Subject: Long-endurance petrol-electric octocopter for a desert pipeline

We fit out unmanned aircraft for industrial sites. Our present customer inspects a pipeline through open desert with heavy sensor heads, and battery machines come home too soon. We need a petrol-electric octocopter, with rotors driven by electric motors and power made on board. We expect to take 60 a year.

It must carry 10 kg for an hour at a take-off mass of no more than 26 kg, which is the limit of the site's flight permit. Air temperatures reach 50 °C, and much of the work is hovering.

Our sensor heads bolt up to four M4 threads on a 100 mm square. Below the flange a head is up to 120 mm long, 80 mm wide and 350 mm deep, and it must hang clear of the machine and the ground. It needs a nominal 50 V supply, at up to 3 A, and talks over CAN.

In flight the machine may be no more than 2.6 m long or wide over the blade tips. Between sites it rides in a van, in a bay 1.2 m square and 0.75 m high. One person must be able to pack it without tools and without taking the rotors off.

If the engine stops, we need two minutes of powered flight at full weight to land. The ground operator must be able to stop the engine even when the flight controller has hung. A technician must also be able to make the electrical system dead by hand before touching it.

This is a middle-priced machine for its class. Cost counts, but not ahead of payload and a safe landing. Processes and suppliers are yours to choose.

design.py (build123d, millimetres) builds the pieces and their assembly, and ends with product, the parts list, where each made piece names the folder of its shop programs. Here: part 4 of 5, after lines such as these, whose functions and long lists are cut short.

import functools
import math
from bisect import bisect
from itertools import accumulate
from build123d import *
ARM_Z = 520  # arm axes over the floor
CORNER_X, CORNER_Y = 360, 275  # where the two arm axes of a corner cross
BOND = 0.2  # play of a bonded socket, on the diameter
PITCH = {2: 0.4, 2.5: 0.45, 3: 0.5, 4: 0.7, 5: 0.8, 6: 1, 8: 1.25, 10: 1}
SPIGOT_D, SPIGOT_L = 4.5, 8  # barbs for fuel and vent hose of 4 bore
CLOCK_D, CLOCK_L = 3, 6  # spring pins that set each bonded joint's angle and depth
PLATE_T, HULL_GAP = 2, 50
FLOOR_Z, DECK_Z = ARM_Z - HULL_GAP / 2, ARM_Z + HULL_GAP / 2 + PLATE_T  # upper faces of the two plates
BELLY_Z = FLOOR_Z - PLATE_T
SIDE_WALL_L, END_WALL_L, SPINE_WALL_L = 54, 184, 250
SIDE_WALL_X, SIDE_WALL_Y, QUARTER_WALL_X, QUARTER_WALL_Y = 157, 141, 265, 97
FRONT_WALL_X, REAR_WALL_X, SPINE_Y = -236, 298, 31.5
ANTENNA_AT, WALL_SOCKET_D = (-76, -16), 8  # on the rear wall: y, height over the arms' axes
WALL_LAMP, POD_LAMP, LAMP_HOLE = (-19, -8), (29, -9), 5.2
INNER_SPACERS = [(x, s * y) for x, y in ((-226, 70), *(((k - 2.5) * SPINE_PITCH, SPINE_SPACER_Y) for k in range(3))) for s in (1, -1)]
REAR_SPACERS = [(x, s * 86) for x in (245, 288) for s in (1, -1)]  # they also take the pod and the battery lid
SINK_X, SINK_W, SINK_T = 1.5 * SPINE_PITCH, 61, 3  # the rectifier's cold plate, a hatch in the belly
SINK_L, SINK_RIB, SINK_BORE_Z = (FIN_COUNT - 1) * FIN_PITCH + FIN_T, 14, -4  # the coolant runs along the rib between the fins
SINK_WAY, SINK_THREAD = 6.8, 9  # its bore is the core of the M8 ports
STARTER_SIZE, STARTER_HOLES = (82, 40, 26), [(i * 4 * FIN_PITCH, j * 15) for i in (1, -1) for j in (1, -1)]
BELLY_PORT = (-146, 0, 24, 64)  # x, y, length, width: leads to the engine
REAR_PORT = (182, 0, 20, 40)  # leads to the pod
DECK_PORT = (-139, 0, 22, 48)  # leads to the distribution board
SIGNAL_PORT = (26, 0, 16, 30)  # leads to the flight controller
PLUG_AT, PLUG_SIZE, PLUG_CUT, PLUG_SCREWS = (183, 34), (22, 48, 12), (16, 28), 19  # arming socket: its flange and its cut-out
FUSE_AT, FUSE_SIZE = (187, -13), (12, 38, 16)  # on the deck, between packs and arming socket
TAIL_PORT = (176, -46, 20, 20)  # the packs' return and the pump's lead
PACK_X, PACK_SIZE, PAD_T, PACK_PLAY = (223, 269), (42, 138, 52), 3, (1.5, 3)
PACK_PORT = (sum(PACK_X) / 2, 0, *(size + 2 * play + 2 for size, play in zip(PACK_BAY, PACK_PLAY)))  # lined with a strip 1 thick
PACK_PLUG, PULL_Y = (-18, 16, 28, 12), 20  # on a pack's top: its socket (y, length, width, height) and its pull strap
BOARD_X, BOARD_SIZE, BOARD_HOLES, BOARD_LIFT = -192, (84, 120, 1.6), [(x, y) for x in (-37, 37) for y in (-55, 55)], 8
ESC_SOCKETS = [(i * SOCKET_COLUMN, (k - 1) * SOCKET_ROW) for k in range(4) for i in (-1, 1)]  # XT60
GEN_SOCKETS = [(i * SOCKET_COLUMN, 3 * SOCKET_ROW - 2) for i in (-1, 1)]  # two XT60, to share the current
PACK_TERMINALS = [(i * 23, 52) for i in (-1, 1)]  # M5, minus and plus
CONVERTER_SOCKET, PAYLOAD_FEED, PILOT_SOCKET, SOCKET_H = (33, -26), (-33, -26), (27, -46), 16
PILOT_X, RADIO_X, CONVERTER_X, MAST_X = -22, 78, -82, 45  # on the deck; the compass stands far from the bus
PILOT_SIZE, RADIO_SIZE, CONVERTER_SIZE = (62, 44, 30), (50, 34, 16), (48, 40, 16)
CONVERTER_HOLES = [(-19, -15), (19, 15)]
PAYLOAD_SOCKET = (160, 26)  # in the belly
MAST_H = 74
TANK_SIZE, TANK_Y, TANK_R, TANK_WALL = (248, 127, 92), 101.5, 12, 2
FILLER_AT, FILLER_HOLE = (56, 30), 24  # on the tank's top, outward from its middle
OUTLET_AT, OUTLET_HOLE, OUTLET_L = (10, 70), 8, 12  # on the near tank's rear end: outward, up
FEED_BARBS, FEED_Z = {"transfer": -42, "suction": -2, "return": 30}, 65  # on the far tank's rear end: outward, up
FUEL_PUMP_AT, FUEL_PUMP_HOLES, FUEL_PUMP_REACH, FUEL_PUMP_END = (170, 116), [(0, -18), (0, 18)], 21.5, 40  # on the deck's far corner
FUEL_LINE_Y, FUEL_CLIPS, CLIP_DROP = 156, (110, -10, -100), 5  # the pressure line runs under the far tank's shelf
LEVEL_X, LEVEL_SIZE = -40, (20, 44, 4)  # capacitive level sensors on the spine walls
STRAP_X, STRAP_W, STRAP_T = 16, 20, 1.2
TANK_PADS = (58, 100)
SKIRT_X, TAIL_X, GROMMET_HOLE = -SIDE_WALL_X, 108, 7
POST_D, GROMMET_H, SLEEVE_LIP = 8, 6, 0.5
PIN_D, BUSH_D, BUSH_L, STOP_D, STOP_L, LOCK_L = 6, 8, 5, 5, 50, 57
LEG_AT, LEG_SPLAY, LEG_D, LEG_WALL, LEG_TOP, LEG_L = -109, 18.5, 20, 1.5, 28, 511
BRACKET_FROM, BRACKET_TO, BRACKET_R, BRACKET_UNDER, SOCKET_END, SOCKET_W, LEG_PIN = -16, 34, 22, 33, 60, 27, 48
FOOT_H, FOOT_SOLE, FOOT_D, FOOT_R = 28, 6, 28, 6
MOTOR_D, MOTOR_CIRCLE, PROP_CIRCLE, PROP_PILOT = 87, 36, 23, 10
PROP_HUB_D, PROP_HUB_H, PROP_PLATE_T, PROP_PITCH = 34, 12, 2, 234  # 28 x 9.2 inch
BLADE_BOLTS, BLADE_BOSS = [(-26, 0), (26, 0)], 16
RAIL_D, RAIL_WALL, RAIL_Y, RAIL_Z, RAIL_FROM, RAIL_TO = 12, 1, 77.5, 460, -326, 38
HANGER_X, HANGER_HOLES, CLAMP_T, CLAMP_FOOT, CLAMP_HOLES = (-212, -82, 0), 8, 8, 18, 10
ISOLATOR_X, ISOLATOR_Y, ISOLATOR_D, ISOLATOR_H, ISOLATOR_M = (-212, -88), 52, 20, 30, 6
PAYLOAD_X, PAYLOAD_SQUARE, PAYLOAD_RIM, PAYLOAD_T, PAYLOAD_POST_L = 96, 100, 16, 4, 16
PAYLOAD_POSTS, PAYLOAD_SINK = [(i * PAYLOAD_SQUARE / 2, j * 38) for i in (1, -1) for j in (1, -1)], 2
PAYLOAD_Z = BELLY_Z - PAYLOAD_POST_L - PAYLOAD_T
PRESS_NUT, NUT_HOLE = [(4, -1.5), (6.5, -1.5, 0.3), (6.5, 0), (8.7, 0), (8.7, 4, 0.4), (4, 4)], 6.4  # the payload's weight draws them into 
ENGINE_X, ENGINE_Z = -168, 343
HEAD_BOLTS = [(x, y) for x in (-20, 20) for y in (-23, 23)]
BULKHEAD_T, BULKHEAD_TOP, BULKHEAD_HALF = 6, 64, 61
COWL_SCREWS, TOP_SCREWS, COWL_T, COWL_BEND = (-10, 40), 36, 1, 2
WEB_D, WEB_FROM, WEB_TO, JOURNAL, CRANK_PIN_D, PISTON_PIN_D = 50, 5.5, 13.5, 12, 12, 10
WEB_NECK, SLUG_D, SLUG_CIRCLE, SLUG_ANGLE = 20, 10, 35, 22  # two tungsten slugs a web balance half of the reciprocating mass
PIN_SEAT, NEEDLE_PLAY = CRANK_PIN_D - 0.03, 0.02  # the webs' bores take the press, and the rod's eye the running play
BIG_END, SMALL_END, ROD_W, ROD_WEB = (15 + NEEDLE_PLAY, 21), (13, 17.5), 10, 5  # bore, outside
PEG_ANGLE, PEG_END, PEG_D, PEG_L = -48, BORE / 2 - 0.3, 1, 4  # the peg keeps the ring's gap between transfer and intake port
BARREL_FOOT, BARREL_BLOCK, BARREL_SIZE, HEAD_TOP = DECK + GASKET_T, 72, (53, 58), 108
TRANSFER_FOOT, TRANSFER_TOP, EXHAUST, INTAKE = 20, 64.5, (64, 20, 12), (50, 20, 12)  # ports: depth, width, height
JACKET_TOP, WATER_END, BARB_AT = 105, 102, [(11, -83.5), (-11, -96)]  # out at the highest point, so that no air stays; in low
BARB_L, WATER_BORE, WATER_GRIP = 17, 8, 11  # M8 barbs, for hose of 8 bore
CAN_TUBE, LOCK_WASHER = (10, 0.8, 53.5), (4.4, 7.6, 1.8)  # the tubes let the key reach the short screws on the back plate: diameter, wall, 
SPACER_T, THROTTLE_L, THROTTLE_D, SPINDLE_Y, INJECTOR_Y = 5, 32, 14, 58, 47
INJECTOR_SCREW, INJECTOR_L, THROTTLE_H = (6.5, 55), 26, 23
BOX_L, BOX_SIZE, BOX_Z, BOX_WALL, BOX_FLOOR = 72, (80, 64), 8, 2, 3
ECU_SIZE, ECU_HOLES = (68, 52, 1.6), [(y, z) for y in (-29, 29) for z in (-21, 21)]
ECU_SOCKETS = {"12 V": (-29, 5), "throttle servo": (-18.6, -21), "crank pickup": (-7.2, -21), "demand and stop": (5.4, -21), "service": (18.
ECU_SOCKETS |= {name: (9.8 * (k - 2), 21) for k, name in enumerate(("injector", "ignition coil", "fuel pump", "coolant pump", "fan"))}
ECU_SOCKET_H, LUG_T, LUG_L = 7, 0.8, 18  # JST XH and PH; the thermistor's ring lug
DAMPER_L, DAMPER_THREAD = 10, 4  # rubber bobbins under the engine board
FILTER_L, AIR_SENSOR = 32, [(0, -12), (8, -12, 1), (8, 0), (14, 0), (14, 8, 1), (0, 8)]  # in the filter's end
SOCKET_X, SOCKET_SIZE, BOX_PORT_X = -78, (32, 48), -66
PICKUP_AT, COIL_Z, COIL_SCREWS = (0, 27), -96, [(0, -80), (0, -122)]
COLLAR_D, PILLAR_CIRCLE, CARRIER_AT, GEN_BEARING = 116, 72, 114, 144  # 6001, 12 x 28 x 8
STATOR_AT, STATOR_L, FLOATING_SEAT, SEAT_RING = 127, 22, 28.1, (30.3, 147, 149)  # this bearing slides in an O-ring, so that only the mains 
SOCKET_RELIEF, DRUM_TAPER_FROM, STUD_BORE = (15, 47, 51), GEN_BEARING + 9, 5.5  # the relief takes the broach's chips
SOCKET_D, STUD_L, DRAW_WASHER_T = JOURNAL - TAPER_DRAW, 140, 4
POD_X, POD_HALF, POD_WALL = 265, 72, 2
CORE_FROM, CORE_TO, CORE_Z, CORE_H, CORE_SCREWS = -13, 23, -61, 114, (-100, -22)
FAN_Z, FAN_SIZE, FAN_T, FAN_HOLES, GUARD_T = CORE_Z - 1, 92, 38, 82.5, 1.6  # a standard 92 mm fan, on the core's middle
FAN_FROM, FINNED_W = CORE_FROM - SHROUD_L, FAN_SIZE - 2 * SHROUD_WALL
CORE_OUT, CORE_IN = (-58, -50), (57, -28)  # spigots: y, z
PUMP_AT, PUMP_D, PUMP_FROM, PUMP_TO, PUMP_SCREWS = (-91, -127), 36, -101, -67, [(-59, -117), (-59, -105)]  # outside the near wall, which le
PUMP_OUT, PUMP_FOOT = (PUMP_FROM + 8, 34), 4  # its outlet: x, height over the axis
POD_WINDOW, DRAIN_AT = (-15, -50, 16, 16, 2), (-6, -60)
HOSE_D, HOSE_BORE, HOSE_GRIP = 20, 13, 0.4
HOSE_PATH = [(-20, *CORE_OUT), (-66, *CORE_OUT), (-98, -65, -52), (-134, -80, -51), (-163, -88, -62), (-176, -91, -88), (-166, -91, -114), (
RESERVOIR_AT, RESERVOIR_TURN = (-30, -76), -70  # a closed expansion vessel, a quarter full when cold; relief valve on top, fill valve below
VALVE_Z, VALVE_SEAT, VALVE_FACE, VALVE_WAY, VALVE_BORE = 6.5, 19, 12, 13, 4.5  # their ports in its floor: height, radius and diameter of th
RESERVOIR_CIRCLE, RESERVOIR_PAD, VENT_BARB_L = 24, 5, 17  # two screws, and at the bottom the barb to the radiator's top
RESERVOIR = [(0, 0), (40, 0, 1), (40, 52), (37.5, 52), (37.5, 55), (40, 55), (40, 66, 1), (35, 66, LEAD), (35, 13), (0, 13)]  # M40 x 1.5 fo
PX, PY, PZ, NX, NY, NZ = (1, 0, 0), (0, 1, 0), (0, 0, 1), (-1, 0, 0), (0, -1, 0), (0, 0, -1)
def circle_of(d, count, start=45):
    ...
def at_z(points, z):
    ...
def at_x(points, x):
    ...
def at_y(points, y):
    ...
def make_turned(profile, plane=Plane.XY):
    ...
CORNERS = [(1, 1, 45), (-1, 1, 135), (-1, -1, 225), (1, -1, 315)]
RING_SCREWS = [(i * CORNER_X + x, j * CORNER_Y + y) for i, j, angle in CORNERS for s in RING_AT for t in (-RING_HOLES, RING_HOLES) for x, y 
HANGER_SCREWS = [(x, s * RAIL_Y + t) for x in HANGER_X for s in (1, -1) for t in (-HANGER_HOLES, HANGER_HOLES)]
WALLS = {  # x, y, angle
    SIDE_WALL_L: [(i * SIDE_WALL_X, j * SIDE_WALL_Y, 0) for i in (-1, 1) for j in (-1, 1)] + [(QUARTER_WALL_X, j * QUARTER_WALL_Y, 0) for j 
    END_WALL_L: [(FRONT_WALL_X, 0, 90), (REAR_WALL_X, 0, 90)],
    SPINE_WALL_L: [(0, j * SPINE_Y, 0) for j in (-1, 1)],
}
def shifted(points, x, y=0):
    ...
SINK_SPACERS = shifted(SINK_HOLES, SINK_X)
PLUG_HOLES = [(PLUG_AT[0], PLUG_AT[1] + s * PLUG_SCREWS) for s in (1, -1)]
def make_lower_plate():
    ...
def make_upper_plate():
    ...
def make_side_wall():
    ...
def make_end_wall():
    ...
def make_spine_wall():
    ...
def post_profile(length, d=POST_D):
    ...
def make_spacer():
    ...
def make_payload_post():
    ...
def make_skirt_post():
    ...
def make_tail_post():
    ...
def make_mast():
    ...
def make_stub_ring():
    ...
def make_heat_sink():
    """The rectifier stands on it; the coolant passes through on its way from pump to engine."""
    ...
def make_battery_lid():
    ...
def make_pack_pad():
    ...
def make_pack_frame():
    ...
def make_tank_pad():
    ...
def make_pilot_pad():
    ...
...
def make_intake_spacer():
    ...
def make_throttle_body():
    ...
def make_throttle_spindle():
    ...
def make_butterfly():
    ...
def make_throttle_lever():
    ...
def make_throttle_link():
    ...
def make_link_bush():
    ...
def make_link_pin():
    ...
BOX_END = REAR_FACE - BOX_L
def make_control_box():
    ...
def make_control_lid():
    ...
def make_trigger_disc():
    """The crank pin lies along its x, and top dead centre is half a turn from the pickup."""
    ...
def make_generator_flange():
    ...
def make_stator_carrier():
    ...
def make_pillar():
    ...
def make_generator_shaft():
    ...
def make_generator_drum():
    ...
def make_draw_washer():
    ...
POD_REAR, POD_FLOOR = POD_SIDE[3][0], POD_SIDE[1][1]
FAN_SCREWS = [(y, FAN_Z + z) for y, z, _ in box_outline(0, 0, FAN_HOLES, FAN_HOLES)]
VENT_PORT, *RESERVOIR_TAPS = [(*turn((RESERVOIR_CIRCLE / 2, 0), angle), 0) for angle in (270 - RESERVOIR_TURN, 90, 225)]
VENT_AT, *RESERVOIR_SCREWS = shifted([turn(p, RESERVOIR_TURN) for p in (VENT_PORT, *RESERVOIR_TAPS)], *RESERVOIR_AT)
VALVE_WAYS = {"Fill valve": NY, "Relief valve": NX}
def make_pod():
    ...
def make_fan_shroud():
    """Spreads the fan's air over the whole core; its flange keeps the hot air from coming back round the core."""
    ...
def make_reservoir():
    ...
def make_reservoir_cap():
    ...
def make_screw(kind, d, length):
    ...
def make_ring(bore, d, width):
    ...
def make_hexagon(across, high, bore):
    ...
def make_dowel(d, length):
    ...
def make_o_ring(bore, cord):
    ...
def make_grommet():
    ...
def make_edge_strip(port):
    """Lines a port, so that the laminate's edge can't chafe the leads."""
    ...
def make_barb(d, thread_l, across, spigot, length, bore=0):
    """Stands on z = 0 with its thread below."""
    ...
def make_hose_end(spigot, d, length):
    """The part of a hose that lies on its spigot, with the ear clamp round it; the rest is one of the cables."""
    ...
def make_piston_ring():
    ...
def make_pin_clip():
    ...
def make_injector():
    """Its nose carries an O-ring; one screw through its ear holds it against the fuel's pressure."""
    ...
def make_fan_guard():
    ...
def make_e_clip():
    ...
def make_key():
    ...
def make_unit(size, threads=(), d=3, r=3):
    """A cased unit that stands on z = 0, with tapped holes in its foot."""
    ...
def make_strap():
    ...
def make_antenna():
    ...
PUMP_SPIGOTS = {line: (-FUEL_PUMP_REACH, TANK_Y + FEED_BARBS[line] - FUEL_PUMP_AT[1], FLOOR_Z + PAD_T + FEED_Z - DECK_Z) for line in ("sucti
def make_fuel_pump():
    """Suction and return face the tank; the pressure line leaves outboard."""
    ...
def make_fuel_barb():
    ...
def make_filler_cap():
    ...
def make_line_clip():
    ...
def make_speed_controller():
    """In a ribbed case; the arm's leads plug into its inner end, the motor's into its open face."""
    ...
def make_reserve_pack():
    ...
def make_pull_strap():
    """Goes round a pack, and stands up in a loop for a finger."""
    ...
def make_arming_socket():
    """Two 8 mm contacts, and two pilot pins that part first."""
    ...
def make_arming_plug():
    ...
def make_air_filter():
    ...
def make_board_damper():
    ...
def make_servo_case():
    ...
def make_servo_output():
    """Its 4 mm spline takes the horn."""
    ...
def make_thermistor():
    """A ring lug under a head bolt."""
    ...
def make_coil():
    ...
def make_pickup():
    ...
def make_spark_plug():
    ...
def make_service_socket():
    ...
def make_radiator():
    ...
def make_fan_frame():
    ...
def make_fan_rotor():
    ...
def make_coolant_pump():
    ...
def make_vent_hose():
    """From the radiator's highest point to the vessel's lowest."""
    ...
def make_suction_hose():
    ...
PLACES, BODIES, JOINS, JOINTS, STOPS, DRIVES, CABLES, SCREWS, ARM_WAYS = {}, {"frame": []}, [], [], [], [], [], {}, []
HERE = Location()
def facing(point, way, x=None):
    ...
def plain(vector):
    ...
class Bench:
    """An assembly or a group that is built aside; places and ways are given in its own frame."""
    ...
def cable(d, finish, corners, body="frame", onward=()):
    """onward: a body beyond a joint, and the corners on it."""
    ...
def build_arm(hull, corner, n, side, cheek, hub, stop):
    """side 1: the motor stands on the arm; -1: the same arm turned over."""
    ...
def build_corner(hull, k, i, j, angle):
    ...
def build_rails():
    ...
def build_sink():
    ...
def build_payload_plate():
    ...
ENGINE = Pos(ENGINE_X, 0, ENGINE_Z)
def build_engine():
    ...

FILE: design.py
def build_pod():
    pod = Bench(Pos(POD_X, 0, BELLY_Z))
    shell = pod.put("Pod")
    pod.put("Lamp", facing((POD_LAMP[0], -POD_HALF, POD_LAMP[1]), NY), NY, 10, (shell, "glue"))
    tank = Bench(pod.frame * facing((POD_REAR, *RESERVOIR_AT), PX, PY) * Rot(0, 0, RESERVOIR_TURN))
    tank.put("Reservoir")
    for valve, way in VALVE_WAYS.items():
        tank.put(valve, facing(Vector(way) * VALVE_SEAT + Vector(0, 0, VALVE_Z), way, Vector(way).cross(Vector(PZ))), way, 8)
    barb = tank.put("Vent barb", facing(VENT_PORT, NZ), NZ, 8)
    tank.put("Cap seal", Pos(0, 0, RESERVOIR[6][1]), PZ, 10)
    tank.put("Reservoir cap", Pos(0, 0, RESERVOIR[6][1]), PZ, 20)
    pod.fit("reservoir", tank, PX, 20)
    pod.screws("Cap", 4, 10, at_x(RESERVOIR_SCREWS, POD_REAR - RESERVOIR_PAD), NX)
    vent = pod.put("Vent hose", HERE, NX, 12, (barb, "press"))
    core = Bench(pod.frame)
    radiator = core.put("Radiator")
    core.put("Fan shroud", HERE, NX, 25)
    where = facing((FAN_FROM, 0, FAN_Z), NX, PY)
    frame, rotor = core.copy("Fan frame", where), core.copy("Fan rotor", where, "fan")
    core.step([frame, rotor], NX, 20)
    core.put("Fan guard", where * Pos(0, 0, FAN_T), NX, 10)
    core.screws("Cap", 3, 60, at_x(FAN_SCREWS, FAN_FROM - FAN_T - GUARD_T), NX)
    core.hose_end("Coolant hose end", (CORE_FROM - 16, *CORE_IN), NX, radiator)
    pod.fit("radiator", core, NX, 110)
    JOINS.append([vent, radiator, "press"])
    for side in (1, -1):
        pod.screws("Button", 4, 8, [(5, side * POD_HALF, z) for z in CORE_SCREWS], (0, side, 0))
    pod.put("Drain plug", facing((*DRAIN_AT, CORE_Z - 1 - CORE_H / 2), NZ), NZ, 16)
    pump = pod.put("Coolant pump", HERE, NY, 20)
    pod.screws("Button", 3, 10, at_y(PUMP_SCREWS, -POD_HALF - PUMP_FOOT), NY)
    pod.put("Pump nut", [facing(p, PY) for p in at_y(PUMP_SCREWS, POD_WALL - POD_HALF)], PY, 6)
    pod.hose_end("Coolant hose end", (PUMP_OUT[0], PUMP_AT[0], PUMP_AT[1] + PUMP_OUT[1]), PZ, pump, PY)
    suction = Bench(pod.frame)
    hose = suction.put("Suction hose")
    suction.put("Hose finisher", facing((PUMP_FROM, *PUMP_AT), NX), PX, 20, (hose, "clamp"))
    suction.put("Hose clamp", facing((HOSE_PATH[0][0] - 3, *CORE_OUT), NX), PX, 12, (hose, "clamp"))
    pod.fit("suction hose", suction, NX, 60)
    JOINS.extend([hose, spigot, "press"] for spigot in (pump, radiator))
    pod.joint("fan", "hinge", "frame", "fan", (FAN_FROM, 0, FAN_Z), PX)
    DRIVES.append({"joint": "fan", "by": [frame, rotor], "rated": 0.015, "peak": 0.03, "speed": 54000, "brake": False})
    return pod


def build_tank(hull, piece, side):
    tank = Bench(Pos(0, side * TANK_Y, FLOOR_Z + PAD_T))
    shell = tank.put(piece)
    top = Pos(FILLER_AT[0], side * FILLER_AT[1], TANK_SIZE[2])
    tank.put("Filler neck", top, PZ, 10, (shell, "weld"))  # spin-welded
    tank.put("Sealed cap" if side > 0 else "Filler cap", top, PZ, 15)
    for (x, y, z), barb in zip(tank_barbs(side), ("Fuel inlet", "Fuel outlet", "Fuel inlet") if side > 0 else ("Fuel outlet",)):
        tank.hose_end("Fuel hose end", (x + OUTLET_L, y, z), PX, tank.put(barb, facing((x, y, z), PX), PX, 10, (shell, "weld")))
    hull.put("Tank pad", [Pos(0, side * y, FLOOR_Z) for y in TANK_PADS], PZ, 70, ("Lower plate-1", "glue"))
    hull.fit(piece.lower(), tank, PZ, 70)
    hull.put("Tank strap", Pos(STRAP_X, side * TANK_Y, FLOOR_Z + PAD_T) * Rot(0, 0, 90 - side * 90), join=(shell, "tie"), in_place="threaded")
    JOINS.append([f"Tank strap-{len(PLACES['Tank strap'])}", "Lower plate-1", "tie"])


def build_deck():
    deck = Bench(Pos(0, 0, DECK_Z))
    plate = deck.put("Upper plate", Pos(0, 0, -PLATE_T))
    spots = shifted(BOARD_HOLES, BOARD_X)
    deck.put("Short standoff", [Pos(*p) for p in at_z(spots, 0)], PZ, 10)
    deck.put("Converter", Pos(CONVERTER_X, 0, 0), PZ, 10)
    for piece, port in (("Deck port strip", DECK_PORT), ("Signal port strip", SIGNAL_PORT), ("Tail port strip", TAIL_PORT), ("Pack port strip", PACK_PORT)):
        deck.put(piece, Pos(*port[:2], -PLATE_T), PZ, 10, (plate, "press"))
    corner = deck.at(Pos(*FUEL_PUMP_AT, 0))
    pump = corner.put("Fuel pump", HERE, PZ, 10)
    for tip, way in (*((tip, NX) for tip in PUMP_SPIGOTS.values()), ((0, FUEL_PUMP_END, PUMP_SPIGOTS["suction"][2]), PY)):
        corner.hose_end("Fuel hose end", tip, way, pump)
    mast = deck.put("Mast", Pos(MAST_X, 0, 0), PZ, 10)
    deck.put("Arming socket", Pos(*PLUG_AT, 0), PZ, 18)
    deck.put("Tail post", Pos(TAIL_X, 0, 0), PZ, 10)
    deck.screws("Button", 3, 5, at_z(spots, -PLATE_T), NZ)
    deck.screws("Button", 3, 8, at_z(shifted(CONVERTER_HOLES, CONVERTER_X) + shifted(FUEL_PUMP_HOLES, *FUEL_PUMP_AT) + PLUG_HOLES + [(MAST_X, 0), (TAIL_X, 0)], -PLATE_T), NZ)
    return deck, plate, mast, spots


def build():
    hull = Bench()
    lower = hull.put("Lower plate", Pos(0, 0, BELLY_Z))
    hull.put("Spacer", [Pos(*p) for p in at_z(INNER_SPACERS + SINK_SPACERS + REAR_SPACERS, FLOOR_Z)], PZ, 10)
    for piece, port in (("Belly port strip", BELLY_PORT), ("Rear port strip", REAR_PORT)):
        hull.put(piece, Pos(*port[:2], BELLY_Z), PZ, 10, (lower, "press"))
    hull.screws("Button", 3, 8, at_z(INNER_SPACERS, BELLY_Z), NZ)
    hull.fit("rectifier", build_sink(), NZ, 35)
    hull.screws("Button", 3, 12, at_z(SINK_SPACERS, BELLY_Z - SINK_T), NZ)
    posts = shifted(PAYLOAD_POSTS, PAYLOAD_X)
    hull.put("Payload post", [Pos(*p) for p in at_z(posts, BELLY_Z - PAYLOAD_POST_L)], NZ, 10)
    hull.screws("Button", 3, 8, at_z(posts, FLOOR_Z), PZ)
    hull.put("Payload socket", facing((*PAYLOAD_SOCKET, BELLY_Z), NZ), NZ, 12)
    hull.put("Panel nut", Pos(*PAYLOAD_SOCKET, FLOOR_Z), PZ, 10)
    hull.put("Line clip", [Pos(x, FUEL_LINE_Y, BELLY_Z) for x in FUEL_CLIPS], NZ, 10, (lower, "glue"))
    forks = [build_corner(hull, k + 1, *corner) for k, corner in enumerate(CORNERS)]
    hull.screws("Button", 4, 8, at_z(RING_SCREWS, BELLY_Z), NZ)
    hull.fit("rails", build_rails(), NZ, 30)
    hull.screws("Button", 3, 8, at_z(HANGER_SCREWS, FLOOR_Z), PZ)
    for piece, length in (("Side wall", SIDE_WALL_L), ("End wall", END_WALL_L), ("Spine wall", SPINE_WALL_L)):
        for x, y, angle in WALLS[length]:
            where = Pos(x, y, ARM_Z) * Rot(0, 0, angle) * Rot(90, 0, 0)
            wall, s = Bench(where), -math.copysign(1, y)
            name = wall.put(piece)
            if x == SKIRT_X:
                wall.put("Skirt post", facing((0, 0, s * PLATE_T / 2), (0, 0, s)), (0, 0, s), 10)
                wall.screws("Button", 3, 6, [(0, 0, -s * PLATE_T / 2)], (0, 0, -s))
            elif (x, y) == (SIDE_WALL_X, -SIDE_WALL_Y):
                wall.put("Lamp", Pos(*WALL_LAMP, PLATE_T / 2), PZ, 10, (name, "glue"))
            elif x == REAR_WALL_X:
                socket = Bench(Pos(x, ANTENNA_AT[0], ARM_Z + ANTENNA_AT[1]), steps=wall.steps)
                socket.put("Antenna", Pos(PLATE_T / 2, 0, 0), PX, 15)
                socket.put("Panel nut", facing((-PLATE_T / 2, 0, 0), NX), NX, 10)
            elif length == SPINE_WALL_L:
                wall.put("Level sensor", facing((LEVEL_X, 0, s * PLATE_T / 2), (0, 0, s), PX), (0, 0, s), 10, (name, "glue"))
            if len(wall.steps) > 1:
                hull.fit(f"{name.lower()} with its fitting", wall, PZ, 60)
            else:
                hull.step([name], PZ, 60)
    foam = hull.put("Pack pad", Pos(sum(PACK_X) / 2, 0, FLOOR_Z), PZ, 60, (lower, "glue"))
    hull.put("Pack frame", Pos(sum(PACK_X) / 2, 0, FLOOR_Z + PAD_T), PZ, 60, (foam, "glue"))
    deck, upper, mast, spots = build_deck()
    hull.fit("deck", deck, PZ, 20)
    hull.screws("Button", 4, 8, at_z(RING_SCREWS, DECK_Z), PZ)
    hull.screws("Button", 3, 8, at_z(INNER_SPACERS + SINK_SPACERS, DECK_Z), PZ)
    hull.put("Distribution board", Pos(BOARD_X, 0, DECK_Z + BOARD_LIFT), PZ, 10)
    hull.screws("Button", 3, 5, at_z(spots, DECK_Z + BOARD_LIFT + BOARD_SIZE[2]), PZ)
    damper = hull.put("Pilot pad", Pos(PILOT_X, 0, DECK_Z), PZ, 10, (upper, "glue"))
    hull.put("Flight controller", Pos(PILOT_X, 0, DECK_Z + PAD_T), PZ, 10, (damper, "glue"))
    hull.put("Radio", Pos(RADIO_X, 0, DECK_Z), PZ, 10, (upper, "glue"))
    hull.put("Pack fuse", Pos(*FUSE_AT, DECK_Z), PZ, 10, (upper, "glue"))
    hull.put("Satellite receiver", Pos(MAST_X, 0, DECK_Z + MAST_H), PZ, 10, (mast, "glue"))
    hull.fit("pod", build_pod(), NZ, 30)
    hull.screws("Button", 3, 12, at_z(REAR_SPACERS, BELLY_Z - 3), NZ)
    engine, throttle_eye = build_engine()
    hull.fit("engine", engine, NZ, 30)
    hull.screws("Button", 6, 10, at_z(ISOLATORS, ENGINE_Z + BULKHEAD_TOP), NZ)
    tops = []
    for k, ((i, j, angle), fork) in enumerate(zip(CORNERS, forks)):
        corner = hull.at(Pos(i * CORNER_X, j * CORNER_Y, ARM_Z) * Rot(0, 0, angle))
        down, leg = corner.at(Pos(LEG_AT, 0, 0) * LEG_AXIS), Bench(corner.frame * Pos(LEG_AT, 0, 0) * LEG_AXIS)
        leg.put("Foot", facing((0, 0, LEG_TOP + LEG_L + FOOT_SOLE), NZ), PZ, 30, (leg.put("Leg tube", Pos(0, 0, LEG_TOP)), "glue"))
        down.fit(f"leg {k + 1}", leg, PZ, 40)
        down.screws("Cap", 4, 30, [(0, -SOCKET_W / 2, LEG_PIN)], NY)
        down.put("Leg nut", facing((0, SOCKET_W / 2, LEG_PIN), PY), PY, 6)
        tops += [build_arm(hull, corner, 2 * k + (3 - side) // 2, side, *fork) for side in (1, -1)]
    hull.fit("payload plate", build_payload_plate(), NZ, 10)
    hull.screws("Button", 3, 8, at_z(posts, PAYLOAD_Z + PAYLOAD_SINK), NZ)
    for k, x in enumerate(PACK_X):
        pack = Bench(Pos(x, 0, FLOOR_Z + PAD_T))
        pack.put("Pull strap", HERE, PY, 65, (pack.put("Reserve pack"), "glue"))
        hull.fit(f"pack {k + 1}", pack, PZ, 60)
    hull.put("Battery lid", Pos(0, 0, DECK_Z), PZ, 20)
    hull.screws("Button", 3, 12, at_z(REAR_SPACERS, DECK_Z + 3), PZ)
    build_tank(hull, "Near tank", -1)
    build_tank(hull, "Far tank", 1)
    cover = Bench(Pos(0, 0, BELLY_Z))
    shell = cover.put("Cover")
    for point, way in COVER_HOLES:
        grommet = cover.put("Tail grommet" if way == PZ else "Skirt grommet", facing(point, way), way, 10, (shell, "snap"))
        cover.put("Grommet sleeve", facing(point, way), way, 10, (grommet, "press"))
    hull.fit("cover", cover, PZ, 160)
    for point, way in COVER_HOLES:
        hull.screws("Button", 3, 12, [cover.point(Vector(point) + Vector(way) * (GROMMET_H + SLEEVE_LIP))], way)
    hull.put("Arming plug", Pos(*PLUG_AT, DECK_Z + PLUG_SIZE[2]), PZ, 18, ("Arming socket-1", "press"))
    for top, side in tops:
        top.put("Anticlockwise propeller" if side > 0 else "Clockwise propeller", HERE if side > 0 else Pos(0, 0, PROP_HUB_H) * Rot(180, 0, 0), PZ, 12)
        top.put("Propeller plate", Pos(0, 0, PROP_HUB_H), PZ, 8)
        top.screws("Cap", 3, 20, at_z(circle_of(PROP_CIRCLE, 4), PROP_HUB_H + PROP_PLATE_T), PZ)
        top.screws("Button", 3, 8, at_z(BLADE_BOLTS, PROP_HUB_H + PROP_PLATE_T), PZ)
    return hull.steps, throttle_eye


def copies(piece, shape):
    return [where * shape for where in PLACES[piece]]


def screw_copies(piece):
    return copies(piece, make_screw(*SCREWS[piece]))


def female(d, points, way, depth):
    return [{"male": False, "d": d, "pitch": PITCH[d], "from": plain(p), "to": plain(Vector(p) + Vector(way) * depth)} for p in points]


def thread(male, d, pitch, start, end):
    return [{"male": male, "d": d, "pitch": pitch, "from": [0, 0, start], "to": [0, 0, end]}]

def wire():
    """Leads, fuel lines and coolant hoses, corner by corner."""
    black, red, white, yellow, steel = "black rubber", "#b3261e rubber", "white rubber", "#d9d36a rubber", "stainless steel"
    plugged = DECK_Z + BOARD_LIFT + BOARD_SIZE[2] + SOCKET_H
    port, belly, signal, tail = DECK_PORT[0], BELLY_PORT[0], SIGNAL_PORT[0], TAIL_PORT[:2]
    low, mid, high = FLOOR_Z + 28, FLOOR_Z + 34, FLOOR_Z + 42  # levels in the spine, all above the rectifier
    between = ENGINE_Z + BULKHEAD_TOP + 18  # between top plate and cradle
    starter, pilot, radio = SINK_X - STARTER_SIZE[0] / 2, PILOT_X + PILOT_SIZE[0] / 2, RADIO_X - RADIO_SIZE[0] / 2
    engine, pod = Bench(ENGINE).point, Bench(Pos(POD_X, 0, BELLY_Z)).point

    def from_board(socket, x, y, aside=0):
        """Up out of a socket of the distribution board, and over to x, y."""
        u, v, z = BOARD_X + socket[0] - math.copysign(1, socket[0]) * aside, socket[1], plugged + (22 if socket[0] > 0 else 30)
        return [(u, v, plugged), (u, v, z), (x, y, z)]

    def from_pilot(y, z, *onward):
        """From the flight controller down into the spine."""
        return [(pilot, y, DECK_Z + 16), (signal, y, DECK_Z + 16), (signal, y, z), *onward]

    for socket, (body, through, onward) in zip(ESC_SOCKETS, ARM_WAYS):  # supply and signal of each speed controller
        x, y, z = through[0]
        lane = math.copysign(14 if x > 0 else 6, y)
        over, drop = (port + 28, port - 12) if socket[0] > 0 else (port - 6, port - 6)
        cable(6, red, [*from_board(socket, over, lane), (drop, lane, mid if x > 0 else z), *[(x, lane, mid)] * (x > 0), *through], onward=(body, onward))
        cable(2, white, from_pilot(lane / 2, high, (x, lane / 2, high), *through), onward=(body, onward))
    for y, z, lane in ((20, 21, 8), (25, 21, 18), (22.5, 25.3, 13)):  # generator phases
        cable(4.5, black, [engine((CARRIER_AT + 8, y, z)), engine((CARRIER_AT - 18, y, z)), (ENGINE_X + CARRIER_AT - 18, y, between), (belly, lane, between), (belly, lane, FLOOR_Z + 10), (starter, lane, FLOOR_Z + 10)])
    for y, aside, finish in ((-6, 3.6, red), (-11, -3.6, black)):
        for socket, x, z in zip(GEN_SOCKETS, (port - 6, port + 6), (FLOOR_Z + 9, FLOOR_Z + 15)):  # rectifier to bus
            cable(5, finish, [*from_board(socket, x, y, aside), (x, y, z), (starter, y, z)])
    cable(2, black, from_pilot(9, high, (starter + 12, 9, BELLY_Z + STARTER_SIZE[2])))  # start command
    plug_y, plug_l, _, plug_h = PACK_PLUG
    packs, fuse_end = FLOOR_Z + PAD_T + PACK_SIZE[2] + plug_h / 2, FUSE_AT[1] + FUSE_SIZE[1] / 2
    cable(6.5, black, [(PACK_X[0] + plug_l / 2, plug_y + 7, packs), (PACK_X[1] - plug_l / 2, plug_y + 7, packs)])  # the packs' series link
    cable(6.5, red, [(PACK_X[0] - plug_l / 2, plug_y - 8, packs), (FUSE_AT[0] + FUSE_SIZE[0] / 2, plug_y - 8, packs)])
    cable(6.5, red, [(FUSE_AT[0], fuse_end, packs + 1), (FUSE_AT[0], PLUG_AT[1] - PLUG_CUT[1] / 2, packs + 1)])
    plus = [(PLUG_AT[0], PLUG_AT[1] + 7, DECK_Z - 14), (PLUG_AT[0], PLUG_AT[1] + 7, FLOOR_Z + 14), (150, 3.4, FLOOR_Z + 14), (128, 3.4, mid)]
    minus = [(PACK_X[1] - plug_l / 2, plug_y - 10, packs), (PACK_X[0] + 12, tail[1], packs), (tail[0] - 4, tail[1], packs), (tail[0] - 4, tail[1], FLOOR_Z + 14), (150, -3.4, FLOOR_Z + 14), (128, -3.4, mid)]
    for terminal, way, finish in zip(PACK_TERMINALS, (minus, plus), (black, red)):  # packs to bus, twisted together along the spine
        y = way[-1][1]
        cable(6.5, finish, [*way, (port, y, mid), *from_board(terminal, port, y)[:0:-1], (BOARD_X + terminal[0], terminal[1], plugged - 8)])
    converter = CONVERTER_X - CONVERTER_SIZE[0] / 2
    cable(3.5, red, [*from_board(CONVERTER_SOCKET, converter - 14, 0), (converter - 14, 0, DECK_Z + 8), (converter, 0, DECK_Z + 8)])
    cable(3, black, [*from_board(PILOT_SOCKET, converter, -24), (CONVERTER_X + 4, -12, DECK_Z + 24), (PILOT_X - PILOT_SIZE[0] / 2, -12, DECK_Z + 24)])
    payload = [(140, 19, low), (*PAYLOAD_SOCKET, low), (*PAYLOAD_SOCKET, FLOOR_Z + 4)]
    cable(4, red, [*from_board(PAYLOAD_FEED, port, 19), (port, 19, low), *payload])
    cable(2, white, from_pilot(11, high, (110, 11, high), *payload))
    cable(3, black, [(MAST_X - 20, 0, DECK_Z + MAST_H), (MAST_X - 20, 0, DECK_Z + 28), (pilot, 0, DECK_Z + 28)])
    cable(3, black, [(pilot, 14, DECK_Z + 10), (radio, 14, DECK_Z + 10)])
    antenna = (ANTENNA_AT[0], ARM_Z + ANTENNA_AT[1])
    cable(2, black, [(radio, -12, DECK_Z + 8), (signal + 4, -12, DECK_Z + 8), (signal + 4, -12, high), (165, -12, high), (196, *antenna), (REAR_WALL_X - 4, *antenna)])
    for side in (1, -1):
        cable(2, black, from_pilot(side * 10, ARM_Z + 10, (LEVEL_X, side * 10, ARM_Z + 10), (LEVEL_X, side * (SPINE_Y + PLATE_T / 2), ARM_Z + 10)))
    (x, z), (u, v) = WALL_LAMP, POD_LAMP
    cable(2, black, from_pilot(-9, high, (132, -9, high), (132, -110, high), (SIDE_WALL_X + x, -118, ARM_Z + z), (SIDE_WALL_X + x, 5 - SIDE_WALL_Y, ARM_Z + z)))
    cable(2, black, from_pilot(-9, high, (REAR_PORT[0], -9, high), (REAR_PORT[0], -9, BELLY_Z - 2.5), pod((u, -9, -2.5)), pod((u, -40, v)), pod((u, 6 - POD_HALF, v))))
    outside, ecu_top = BOX_SIZE[0] / 2 + 14, BOX_END + DAMPER_L + ECU_SIZE[2] + ECU_SOCKET_H

    def from_ecu(socket, *onward):
        """Up out of a socket of the engine board, out through the grommet, and on."""
        y, z = ECU_SOCKETS[socket][0], BOX_Z + ECU_SOCKETS[socket][1]
        inside = [(ecu_top, y, z), (BOX_PORT_X, min(y, 18), z), (BOX_PORT_X, BOX_SIZE[0] / 2 - 8, BOX_Z)]
        return [engine(p) for p in (*inside, *onward)]

    def loom(y, socket):
        """From the belly down to the engine board."""
        lead = from_ecu(socket, (BOX_PORT_X, outside + 12, BOX_Z))[::-1]
        return [(belly, y, between), (lead[0][0], y, between), (*lead[0][:2], between), *lead]

    def local(socket, z, *onward):
        """From the engine board down the side of the engine."""
        return from_ecu(socket, (BOX_PORT_X, outside, BOX_Z), (BOX_PORT_X, outside, z), *onward)

    spine, pilot_pins = [(140, -19, low), (belly, -19, low)], (PLUG_AT[0] - 4, PLUG_AT[1], DECK_Z - 14)
    cable(4, red, [(converter, -14, DECK_Z + 13), (belly + 1, -20, DECK_Z + 13), (belly, -21, FLOOR_Z), *loom(-21, "12 V")])
    cable(2, black, from_pilot(4, low, (belly, 4, low), *loom(4, "demand and stop")))
    cable(2, yellow, [(radio, 9, DECK_Z + 6), (signal + 4, 9, DECK_Z + 6), (signal + 4, 9, high), (150, 9, high), (164, PLUG_AT[1], low - 4), (*pilot_pins[:2], low - 4), pilot_pins])  # run line: radio > pilot pins
    for end in ([(starter + STARTER_SIZE[0], 12, FLOOR_Z + 20)], [(128, 4, low), (belly, 4, low), *loom(4, "demand and stop")]):  # and on to rectifier and engine board
        cable(2, yellow, [pilot_pins, (*pilot_pins[:2], FLOOR_Z + 20), (150, 12, FLOOR_Z + 20), *end])
    fuel_pump = DECK_Z + PUMP_SPIGOTS["suction"][2]
    cable(3, black, [(FUEL_PUMP_AT[0] - 5, FUEL_PUMP_AT[1] - 30, fuel_pump), (FUEL_PUMP_AT[0] - 5, tail[1] + 22, fuel_pump), (tail[0] + 4, tail[1] + 5, fuel_pump), (tail[0] + 4, tail[1] + 5, low), *spine, *loom(-19, "fuel pump")])
    fan = pod((FAN_FROM - 4, 12, FAN_Z + FAN_SIZE / 2 + 1.5))  # its lead lies along the top of its frame
    cable(3, black, [fan, (REAR_PORT[0] + 5, *fan[1:]), (REAR_PORT[0] + 5, 12, low), *spine, *loom(-19, "fan")])
    cable(3, black, [pod((PUMP_TO - 12, PUMP_AT[0] + 12, PUMP_AT[1] + 13)), (REAR_PORT[0] + 5, -14, BELLY_Z - 70), (REAR_PORT[0] + 5, -14, low), *spine, *loom(-19, "coolant pump")])
    cable(2.5, black, local("throttle servo", SERVO_AT[1], (REAR_FACE - 19, outside, SERVO_AT[1])))
    cable(3, black, local("ignition coil", -42, (REAR_FACE - 15, 10, -42), (REAR_FACE - 15, 10, COIL_Z + 36)))
    cable(2.5, black, local("injector", -112, (0, 64, -112), (0, 64, -75), (0, INJECTOR_Y + 6, -75)))
    y = INTAKE_FACE + THROTTLE_L + FILTER_L + 4
    cable(2.5, black, local("air sensor", -INTAKE[0], (-30, y, -INTAKE[0]), (-7, y, -INTAKE[0])))
    (x, y), z = HEAD_BOLTS[1], -JACKET_TOP - 2
    cable(2, black, local("head thermistor", z, (x, outside, z), (x, y + LUG_L, z)))
    y, z = ECU_SOCKETS["service"]
    cable(2, black, [engine(p) for p in ((ecu_top, y, BOX_Z + z), (SOCKET_X, y, BOX_Z + z), (SOCKET_X, 6 - BOX_SIZE[0] / 2, BOX_Z))])
    (y, z), sensor = ECU_SOCKETS["crank pickup"], PICKUP_AT[1] - 6
    cable(2, black, [engine(p) for p in ((REAR_FACE - BOX_FLOOR - 9, 4, sensor), (BOX_PORT_X - 6, 4, sensor), (BOX_PORT_X - 6, y, BOX_Z + z), (ecu_top, y, BOX_Z + z))])
    cable(5, black, [engine(p) for p in ((REAR_FACE - 15, 0, COIL_Z - 36), (REAR_FACE - 15, 0, COIL_Z - 53), (-11, 0, COIL_Z - 53))])  # ignition lead
    x, y = BULKHEAD_MIDDLES[1], -BULKHEAD_HALF - COWL_T - 4
    cable(4.5, black, [(ENGINE_X + 38, -66, RAIL_Z - CLAMP_FOOT - PLATE_T), engine((x - 5, y, COWL_SCREWS[1] + 8)), engine((x + 3, y, COWL_SCREWS[0]))])  # earth strap, across the isolators
    for s in (1, -1):  # steel lanyards, which catch the engine if an isolator tears
        top, cradle = ENGINE_Z + BULKHEAD_TOP, RAIL_Z - CLAMP_FOOT
        cable(1.5, steel, [(ENGINE_X + 10, s * y, z) for y, z in ((35, top - 1), (45, top - 1), (45, top + 10), (67, cradle - 12), (67, cradle + 1), (37, cradle + 1), (25, top + 16), (25, top - 1), (35, top - 1))])
    rear, floor, z = TANK_SIZE[0] / 2, FLOOR_Z + PAD_T + TANK_WALL + 4, FLOOR_Z + PAD_T + FEED_Z
    near, feed = (-TANK_Y - OUTLET_AT[0], FLOOR_Z + PAD_T + OUTLET_AT[1]), {line: TANK_Y + y for line, y in FEED_BARBS.items()}
    for y, level in (near, (feed["suction"], z)):  # the weighted felt pickups, on the tanks' floors
        cable(4, yellow, [(rear - TANK_WALL, y, level), (rear - 20, y, level), (20, y, floor)])
    y, level = near
    cable(5, yellow, [(rear + OUTLET_L, y, level), (152, y, level), (184, y, level + 26), (184, -76, level + 14), (153, -60, z + 6), (153, feed["transfer"], z), (rear + OUTLET_L, feed["transfer"], z)])
    for line in PUMP_SPIGOTS:
        cable(5, yellow, [(rear + OUTLET_L, feed[line], z), (FUEL_PUMP_AT[0] - FUEL_PUMP_REACH, feed[line], z)])
    (x, y), under = (FUEL_PUMP_AT[0], FUEL_PUMP_AT[1] + FUEL_PUMP_END), BELLY_Z - CLIP_DROP
    outboard = [(x, y, z), (x, y + 17, z), (x, y + 17, under), (FUEL_CLIPS[0] + 24, FUEL_LINE_Y, under), (belly, FUEL_LINE_Y, under)]
    cable(5, black, [*outboard, (belly, 104, ENGINE_Z - 122), engine((0, INJECTOR_Y, -122)), engine((0, INJECTOR_Y, -INTAKE[0] - THROTTLE_H / 2 - INJECTOR_L))])  # braided, one piece from pump to injector
    under, reach = BELLY_Z - SINK_T + SINK_BORE_Z, SINK_L / 2 + BARB_L
    outlet = pod((PUMP_OUT[0], PUMP_AT[0], PUMP_AT[1] + PUMP_OUT[1]))
    cable(12, black, [outlet, (*outlet[:2], under), (SINK_X + reach + 44, 0, under), (SINK_X + reach, 0, under)])  # pump > cold plate
    feed = [(SINK_X - reach, 0, under), (-40, 0, under), (-40, 114, under)]
    back = [pod((x, *CORE_IN)) for x in (CORE_FROM - 16, -80)] + [(120, 128, under)]
    for start, (x, z), y in ((feed, BARB_AT[1], 114), (back, BARB_AT[0], 128)):  # cold plate > jacket > radiator
        cable(12, black, start + [(ENGINE_X + x, y, under), engine((x, y, z)), engine((x, BARREL_SIZE[1] / 2 + BARB_L, z))])


if __name__ == "__main__":
    ORDER, THROTTLE_EYE = build()
    wire()
    assembly = Compound(children=[
        *copies("Lower plate", make_lower_plate()),  # Lower plate
        *copies("Upper plate", make_upper_plate()),  # Upper plate
        *copies("Side wall", make_side_wall()),  # Side wall
        *copies("End wall", make_end_wall()),  # End wall
        *copies("Spine wall", make_spine_wall()),  # Spine wall
        *copies("Spacer", make_spacer()),  # Spacer
        *copies("Payload post", make_payload_post()),  # Payload post
        *copies("Skirt post", make_skirt_post()),  # Skirt post
        *copies("Tail post", make_tail_post()),  # Tail post
        *copies("Mast", make_mast()),  # Mast
        *copies("Stub ring", make_stub_ring()),  # Stub ring
        *copies("Heat sink", make_heat_sink()),  # Heat sink
        *copies("Battery lid", make_battery_lid()),  # Battery lid
        *copies("Pack pad", make_pack_pad()),  # Pack pad
        *copies("Pack frame", make_pack_frame()),  # Pack frame
        *copies("Tank pad", make_tank_pad()),  # Tank pad
        *copies("Pilot pad", make_pilot_pad()),  # Pilot pad
        *copies("Distribution board", make_distribution_board()),  # Distribution board
        *copies("Engine board", make_engine_board()),  # Engine board
        *copies("Cover", make_cover()),  # Cover
        *copies("Near tank", make_near_tank()),  # Near tank
        *copies("Far tank", make_far_tank()),  # Far tank
        *copies("Stub tube", make_stub_tube()),  # Stub tube
        *copies("Fork hub", make_fork_hub()),  # Fork hub
        *copies("Fork cheek", make_fork_cheek()),  # Fork cheek
        *copies("Knuckle", make_knuckle()),  # Knuckle
        *copies("Ferrule", make_ferrule()),  # Ferrule
        *copies("Hinge pin", make_hinge_pin()),  # Hinge pin
        *copies("Arm tube", make_arm_tube()),  # Arm tube
        *copies("Motor mount", make_motor_mount()),  # Motor mount
        *copies("Leg bracket", make_leg_bracket()),  # Leg bracket
        *copies("Leg tube", make_leg_tube()),  # Leg tube
        *copies("Foot", make_foot()),  # Foot
        *copies("Motor base", make_motor_base()),  # Motor base
        *copies("Motor bell", make_motor_bell()),  # Motor bell
        *copies("Motor shaft", make_motor_shaft()),  # Motor shaft
        *copies("Thrust washer", make_thrust_washer()),  # Thrust washer
        *copies("Propeller plate", make_propeller_plate()),  # Propeller plate
        *copies("Rail", make_rail()),  # Rail
        *copies("Rail hanger", make_rail_hanger()),  # Rail hanger
        *copies("Rail clamp", make_rail_clamp()),  # Rail clamp
        *copies("Cradle", make_cradle()),  # Cradle
        *copies("Payload plate", make_payload_plate()),  # Payload plate
        *copies("Rear case", make_rear_case()),  # Rear case
        *copies("Front case", make_front_case()),  # Front case
        *copies("Rear crank", make_rear_crank()),  # Rear crank
        *copies("Front crank", make_front_crank()),  # Front crank
        *copies("Crank pin", make_crank_pin()),  # Crank pin
        *copies("Piston pin", make_piston_pin()),  # Piston pin
        *copies("Connecting rod", make_connecting_rod()),  # Connecting rod
        *copies("Piston", make_piston()),  # Piston
        *copies("Cylinder", make_cylinder()),  # Cylinder
        *copies("Water jacket", make_water_jacket()),  # Water jacket
        *copies("Base gasket", make_base_gasket()),  # Base gasket
        *copies("Exhaust gasket", make_exhaust_gasket()),  # Exhaust gasket
        *copies("Rear bulkhead", make_rear_bulkhead()),  # Rear bulkhead
        *copies("Front bulkhead", make_front_bulkhead()),  # Front bulkhead
        *copies("Top plate", make_top_plate()),  # Top plate
        *copies("Near cowl", make_near_cowl()),  # Near cowl
        *copies("Far cowl", make_far_cowl()),  # Far cowl
        *copies("Silencer shell", make_silencer_shell()),  # Silencer shell
        *copies("Silencer back", make_silencer_back()),  # Silencer back
        *copies("Silencer end", make_silencer_end()),  # Silencer end
        *copies("Silencer tube", make_silencer_tube()),  # Silencer tube
        *copies("Silencer baffle", make_silencer_baffle()),  # Silencer baffle
        *copies("Silencer gusset", make_silencer_gusset()),  # Silencer gusset
        *copies("Silencer outlet", make_silencer_outlet()),  # Silencer outlet
        *copies("Intake spacer", make_intake_spacer()),  # Intake spacer
        *copies("Throttle body", make_throttle_body()),  # Throttle body
        *copies("Throttle spindle", make_throttle_spindle()),  # Throttle spindle
        *copies("Butterfly", make_butterfly()),  # Butterfly
        *copies("Throttle lever", make_throttle_lever()),  # Throttle lever
        *copies("Throttle link", make_throttle_link()),  # Throttle link
        *copies("Link pin", make_link_pin()),  # Link pin
        *copies("Link bush", make_link_bush()),  # Link bush
        *copies("Control box", make_control_box()),  # Control box
        *copies("Control lid", make_control_lid()),  # Control lid
        *copies("Trigger disc", make_trigger_disc()),  # Trigger disc
        *copies("Generator flange", make_generator_flange()),  # Generator flange
        *copies("Stator carrier", make_stator_carrier()),  # Stator carrier
        *copies("Pillar", make_pillar()),  # Pillar
        *copies("Generator shaft", make_generator_shaft()),  # Generator shaft
        *copies("Generator drum", make_generator_drum()),  # Generator drum
        *copies("Draw washer", make_draw_washer()),  # Draw washer
        *copies("Pod", make_pod()),  # Pod
        *copies("Fan shroud", make_fan_shroud()),  # Fan shroud
        *copies("Reservoir", make_reservoir()),  # Reservoir
        *copies("Reservoir cap", make_reservoir_cap()),  # Reservoir cap
        *copies("Motor stator", make_stator(81, 30, 52, 36, 11, 19, 2, ((23.2, 32), (-5, 5), (2, 11)))),  # Motor stator
        *copies("Motor magnet ring", make_magnet_ring(MOTOR_D, 84, 81.6, 42, 8, 23, (10, 20))),  # Motor magnet ring
        *copies("Anticlockwise propeller", make_propeller(1)),  # Anticlockwise propeller
        *copies("Clockwise propeller", make_propeller(-1)),  # Clockwise propeller
        *copies("Bearing 6901 outer", make_ring(16.4, 24, 6)),  # Bearing 6901 outer
        *copies("Bearing 6901 inner", make_ring(12, 15.8, 6)),  # Bearing 6901 inner
        *copies("Bearing 6001 outer", make_ring(17.7, 28, 8)),  # Bearing 6001 outer
        *copies("Bearing 6001 inner", make_ring(12, 17.1, 8)),  # Bearing 6001 inner
        *copies("Flanged bush", make_turned([(PIN_D, -BUSH_L), (BUSH_D, -BUSH_L, 0.3), (BUSH_D, 0), (12, 0), (12, 1), (PIN_D, 1)])),  # Flanged bush
        *copies("E-clip", make_e_clip()),  # E-clip
        *copies("Lock pin", make_turned([(0, -LOCK_L), (PIN_D - 0.05, -LOCK_L, 1), (PIN_D - 0.05, 0), (12, 0), (12, 5, 1), (5, 5), (5, 7), (0, 7)])),  # Lock pin
        *copies("Stop pin", make_dowel(STOP_D, STOP_L)),  # Stop pin
        *copies("Cheek dowel", make_dowel(4, 10)),  # Cheek dowel
        *copies("Ring peg", make_dowel(PEG_D + 0.08, PEG_L)),  # Ring peg
        *copies("Case dowel", make_dowel(4, 12)),  # Case dowel
        *copies("Spring pin", make_turned([(1.9, 0), (CLOCK_D + 0.04, 0, 0.2), (CLOCK_D + 0.04, CLOCK_L, 0.2), (1.9, CLOCK_L)])),  # Spring pin
        *copies("Speed controller", make_speed_controller()),  # Speed controller
        *copies("Starter rectifier", make_unit(STARTER_SIZE, STARTER_HOLES)),  # Starter rectifier
        *copies("Converter", make_unit(CONVERTER_SIZE, CONVERTER_HOLES)),  # Converter
        *copies("Flight controller", make_unit(PILOT_SIZE)),  # Flight controller
        *copies("Radio", make_unit(RADIO_SIZE)),  # Radio
        *copies("Satellite receiver", make_turned([(0, 0), (60, 0), (60, 16, 5), (0, 16)])),  # Satellite receiver
        *copies("Antenna", make_antenna()),  # Antenna
        *copies("Arming socket", make_arming_socket()),  # Arming socket
        *copies("Arming plug", make_arming_plug()),  # Arming plug
        *copies("Payload socket", make_turned([(0, -7), (WALL_SOCKET_D, -7, 0.5), (WALL_SOCKET_D, 0), (12, 0), (12, 9, 1), (0, 9)])),  # Payload socket
        *copies("Press nut", make_turned(PRESS_NUT)),  # Press nut
        *copies("Lamp", make_turned([(0, -6), (LAMP_HOLE - BOND, -6, 0.5), (LAMP_HOLE - BOND, 0), (10, 0), (10, 3, 2), (0, 3)])),  # Lamp
        *copies("Panel nut", make_hexagon(11, 2.5, WALL_SOCKET_D)),  # Panel nut
        *copies("Reserve pack", make_reserve_pack()),  # Reserve pack
        *copies("Pull strap", make_pull_strap()),  # Pull strap
        *copies("Pack fuse", make_unit(FUSE_SIZE, r=2)),  # Pack fuse
        *copies("Belly port strip", make_edge_strip(BELLY_PORT)),  # Belly port strip
        *copies("Deck port strip", make_edge_strip(DECK_PORT)),  # Deck port strip
        *copies("Signal port strip", make_edge_strip(SIGNAL_PORT)),  # Signal port strip
        *copies("Tail port strip", make_edge_strip(TAIL_PORT)),  # Tail port strip
        *copies("Rear port strip", make_edge_strip(REAR_PORT)),  # Rear port strip
        *copies("Pack port strip", make_edge_strip(PACK_PORT)),  # Pack port strip
        *copies("Short standoff", make_hexagon(5.5, BOARD_LIFT, 3)),  # Short standoff
        *copies("Board damper", make_board_damper()),  # Board damper
        *copies("Skirt grommet", make_grommet()),  # Skirt grommet
        *copies("Tail grommet", make_grommet()),  # Tail grommet
        *copies("Grommet sleeve", make_turned([(3.2, 0), (4.4, 0, 0.3), (4.4, GROMMET_H), (8, GROMMET_H), (8, GROMMET_H + SLEEVE_LIP), (3.2, GROMMET_H + SLEEVE_LIP)])),  # Grommet sleeve
        *copies("Leg nut", make_hexagon(7, 3.2, 4)),  # Leg nut
        *copies("Pump nut", make_hexagon(5.5, 2.4, 3)),  # Pump nut
        *copies("Fuel hose end", make_hose_end(SPIGOT_D, 6.5, SPIGOT_L)),  # Fuel hose end
        *copies("Fuel pump", make_fuel_pump()),  # Fuel pump
        *copies("Filler neck", make_turned([(20, -TANK_WALL), (FILLER_HOLE, -TANK_WALL), (FILLER_HOLE, 0), (36, 0), (36, 3), (30, 3), (30, 13), (20, 13)])),  # Filler neck
        *copies("Filler cap", make_filler_cap()),  # Filler cap
        *copies("Sealed cap", make_filler_cap()),  # Sealed cap
        *copies("Fuel outlet", make_fuel_barb()),  # Fuel outlet
        *copies("Fuel inlet", make_fuel_barb()),  # Fuel inlet
        *copies("Line clip", make_line_clip()),  # Line clip
        *copies("Level sensor", make_unit(LEVEL_SIZE, r=2)),  # Level sensor
        *copies("Tank strap", make_strap()),  # Tank strap
        *copies("Isolator", make_turned([(0, 9), (ISOLATOR_M, 9), (ISOLATOR_M, 0), (ISOLATOR_D, 0), (ISOLATOR_D, 3), (16, 9), (16, 21), (ISOLATOR_D, 27), (ISOLATOR_D, ISOLATOR_H), (ISOLATOR_M, ISOLATOR_H), (ISOLATOR_M, 21), (0, 21)])),  # Isolator
        *copies("Shaft seal", make_turned([(JOURNAL, 1), (14, 0), (22, 0), (22, 5), (20, 5), (20, 1.5), (15, 1.5), (JOURNAL, 3)])),  # Shaft seal
        *copies("Big end cage", make_ring(CRANK_PIN_D + NEEDLE_PLAY, BIG_END[0], ROD_W)),  # Big end cage
        *copies("Small end cage", make_ring(PISTON_PIN_D + 0.02, SMALL_END[0], 13)),  # Small end cage
        *copies("Pin clip", make_pin_clip()),  # Pin clip
        *copies("Piston ring", make_piston_ring()),  # Piston ring
        *copies("Key", make_key()),  # Key
        *copies("Balance slug", make_turned(post_profile(WEB_TO - WEB_FROM, SLUG_D))),  # Balance slug
        *copies("Lock washer", make_ring(*LOCK_WASHER)),  # Lock washer
        *copies("Jacket O-ring", make_o_ring(45.5, 1.5)),  # Jacket O-ring
        *copies("Boss O-ring", make_o_ring(21.5, 1.5)),  # Boss O-ring
        *copies("Seat O-ring", make_o_ring(27.6, 1.5)),  # Seat O-ring
        *copies("Spark plug", make_spark_plug()),  # Spark plug
        *copies("Plug cap", make_turned([(9.7, 13), (28, 13, 2), (28, 34), (16, 52), (14, 67, 2), (0, 67), (0, 48), (6, 48), (6, 40), (9.7, 38)])),  # Plug cap
        *copies("Ignition coil", make_coil()),  # Ignition coil
        *copies("Pickup", make_pickup()),  # Pickup
        *copies("Service socket", make_service_socket()),  # Service socket
        *copies("Injector", make_injector()),  # Injector
        *copies("Air filter", make_air_filter()),  # Air filter
        *copies("Air sensor", make_turned(AIR_SENSOR)),  # Air sensor
        *copies("Servo case", make_servo_case()),  # Servo case
        *copies("Servo output", make_servo_output()),  # Servo output
        *copies("Servo horn", make_throttle_lever()),  # Servo horn
        *copies("Thermistor", make_thermistor()),  # Thermistor
        *copies("Generator stator", make_stator(100, 40, 62, 24, STATOR_AT, STATOR_AT + STATOR_L, 5, None)),  # Generator stator
        *copies("Generator magnet ring", make_magnet_ring(110.9, 106, 101, 28, STATOR_AT - 3, DRUM_TAPER_FROM, (STATOR_AT - 1, STATOR_AT + STATOR_L + 1))),  # Generator magnet ring
        *copies("Draw stud", make_turned([(0, -STUD_L), (5, -STUD_L, 0.6), (5, 0), (0, 0)])),  # Draw stud
        *copies("Draw nut", make_hexagon(8, 4.7, 5)),  # Draw nut
        *copies("Radiator", make_radiator()),  # Radiator
        *copies("Fan frame", make_fan_frame()),  # Fan frame
        *copies("Fan rotor", make_fan_rotor()),  # Fan rotor
        *copies("Fan guard", make_fan_guard()),  # Fan guard
        *copies("Hose barb", make_barb(8, 7, 12, WATER_BORE, BARB_L, 5)),  # Hose barb
        *copies("Coolant hose end", make_hose_end(WATER_BORE, 12, WATER_GRIP)),  # Coolant hose end
        *copies("Coolant pump", make_coolant_pump()),  # Coolant pump
        *copies("Hose finisher", make_turned([(HOSE_BORE + 0.5, 0), (27, 0, 2), (27, 30, 2), (HOSE_D, 30), (HOSE_D, 15), (HOSE_BORE + 0.5, 15)])),  # Hose finisher
        *copies("Hose clamp", make_ring(HOSE_D, HOSE_D + 1.2, 7)),  # Hose clamp
        *copies("Suction hose", make_suction_hose()),  # Suction hose
        *copies("Vent barb", make_barb(5, 6, 7, SPIGOT_D, VENT_BARB_L, 2.5)),  # Vent barb
        *copies("Vent hose", make_vent_hose()),  # Vent hose
        *copies("Fill valve", make_barb(6, 4.5, 10, 9, 22)),  # Fill valve
        *copies("Relief valve", make_barb(6, 4.5, 10, 8, 12)),  # Relief valve
        *copies("Drain plug", make_turned([(0, -5), (6, -5, 0.6), (6, 0), (7.5, 0), (7.5, 7.5), (11, 7.5), (11, 13, 1), (0, 13)])),  # Drain plug
        *copies("Cap seal", make_ring(35, 39.5, 1.2)),  # Cap seal
        *copies("Lead grommet", make_turned([(15, -4), (21.4, -4, 0.7), (21.4, -BOX_WALL), (20.3, -BOX_WALL), (20.3, 0), (25, 0), (25, 2, 1), (15, 2)])),  # Lead grommet
        *screw_copies("Button screw M3x5"),  # Button screw M3x5

        *screw_copies("Button screw M3x6"),  # Button screw M3x6
        *screw_copies("Button screw M3x8"),  # Button screw M3x8
        *screw_copies("Button screw M3x10"),  # Button screw M3x10
        *screw_copies("Button screw M3x12"),  # Button screw M3x12
        *screw_copies("Button screw M3x30"),  # Button screw M3x30
        *screw_copies("Button screw M4x8"),  # Button screw M4x8
        *screw_copies("Button screw M4x14"),  # Button screw M4x14
        *screw_copies("Button screw M5x10"),  # Button screw M5x10
        *screw_copies("Button screw M5x12"),  # Button screw M5x12
        *screw_copies("Button screw M6x8"),  # Button screw M6x8
        *screw_copies("Button screw M6x10"),  # Button screw M6x10
        *screw_copies("Cap screw M2x3"),  # Cap screw M2x3
        *screw_copies("Cap screw M2x8"),  # Cap screw M2x8
        *screw_copies("Cap screw M3x6"),  # Cap screw M3x6
        *screw_copies("Cap screw M3x10"),  # Cap screw M3x10
        *screw_copies("Cap screw M3x12"),  # Cap screw M3x12
        *screw_copies("Cap screw M3x16"),  # Cap screw M3x16
        *screw_copies("Cap screw M3x20"),  # Cap screw M3x20
        *screw_copies("Cap screw M3x35"),  # Cap screw M3x35
        *screw_copies("Cap screw M3x60"),  # Cap screw M3x60
        *screw_copies("Cap screw M4x6"),  # Cap screw M4x6
        *screw_copies("Cap screw M4x10"),  # Cap screw M4x10
        *screw_copies("Cap screw M4x14"),  # Cap screw M4x14
        *screw_copies("Cap screw M4x16"),  # Cap screw M4x16
        *screw_copies("Cap screw M4x30"),  # Cap screw M4x30
        *screw_copies("Cap screw M4x55"),  # Cap screw M4x55
        *screw_copies("Cap screw M5x12"),  # Cap screw M5x12
        *screw_copies("Cap screw M5x50"),  # Cap screw M5x50
        *screw_copies("Cap screw M5x80"),  # Cap screw M5x80
    ])

    pieces = {
        "Lower plate": {"folder": "lower_plate", "material": "phenolic laminate", "finish": "#1d1f23 plastic"},
        "Upper plate": {"folder": "upper_plate", "material": "carbon fibre", "finish": "#1d1f23 plastic"},
        "Side wall": {"folder": "side_wall", "material": "phenolic laminate", "finish": "#1d1f23 plastic"},
        "End wall": {"folder": "end_wall", "material": "phenolic laminate", "finish": "#1d1f23 plastic"},
        "Spine wall": {"folder": "spine_wall", "material": "phenolic laminate", "finish": "#1d1f23 plastic"},
        "Spacer": {"folder": "spacer", "material": "aluminium 6061-T6", "finish": "#17181b anodised aluminium"},
        "Payload post": {"folder": "payload_post", "material": "aluminium 6061-T6", "finish": "#17181b anodised aluminium"},
        "Skirt post": {"folder": "skirt_post", "material": "aluminium 6061-T6", "finish": "aluminium"},
        "Tail post": {"folder": "tail_post", "material": "aluminium 6061-T6", "finish": "aluminium"},
        "Mast": {"folder": "mast", "material": "aluminium 6061-T6", "finish": "#17181b anodised aluminium"},
        "Stub ring": {"folder": "stub_ring", "material": "aluminium 6061-T6", "finish": "#17181b anodised aluminium"},
        "Heat sink": {"folder": "heat_sink", "material": "aluminium 6061-T6", "finish": "#17181b anodised aluminium", "threads": [t for s in (1, -1) for t in female(8, [(s * SINK_L / 2, 0, SINK_BORE_Z)], (-s, 0, 0), SINK_THREAD)]},
        "Battery lid": {"folder": "battery_lid", "material": "PA12", "finish": "#1d1f23 plastic"},
        "Pack pad": {"folder": "pack_pad", "material": "foam", "finish": "black foam"},
        "Pack frame": {"folder": "pack_frame", "material": "foam", "finish": "black foam"},
        "Tank pad": {"folder": "tank_pad", "material": "rubber NBR", "finish": "black rubber"},
        "Pilot pad": {"folder": "pilot_pad", "material": "foam", "finish": "black foam"},
        "Distribution board": {"folder": "distribution_board", "material": "FR4", "finish": "green"},
        "Engine board": {"folder": "engine_board", "material": "FR4", "finish": "green"},
        "Cover": {"folder": "cover", "material": "ASA", "finish": "#f4f4f2 plastic"},
        "Near tank": {"folder": "near_tank", "material": "HDPE", "finish": "#e9e5dc plastic"},
        "Far tank": {"folder": "far_tank", "material": "HDPE", "finish": "#e9e5dc plastic"},
        "Stub tube": {"folder": "stub_tube", "material": "phenolic laminate", "finish": "#1d1f23 plastic"},
        "Fork hub": {"folder": "fork_hub", "material": "aluminium 6061-T6", "finish": "aluminium"},
        "Fork cheek": {"folder": "fork_cheek", "material": "aluminium 7075-T6", "finish": "#a3212b anodised aluminium"},
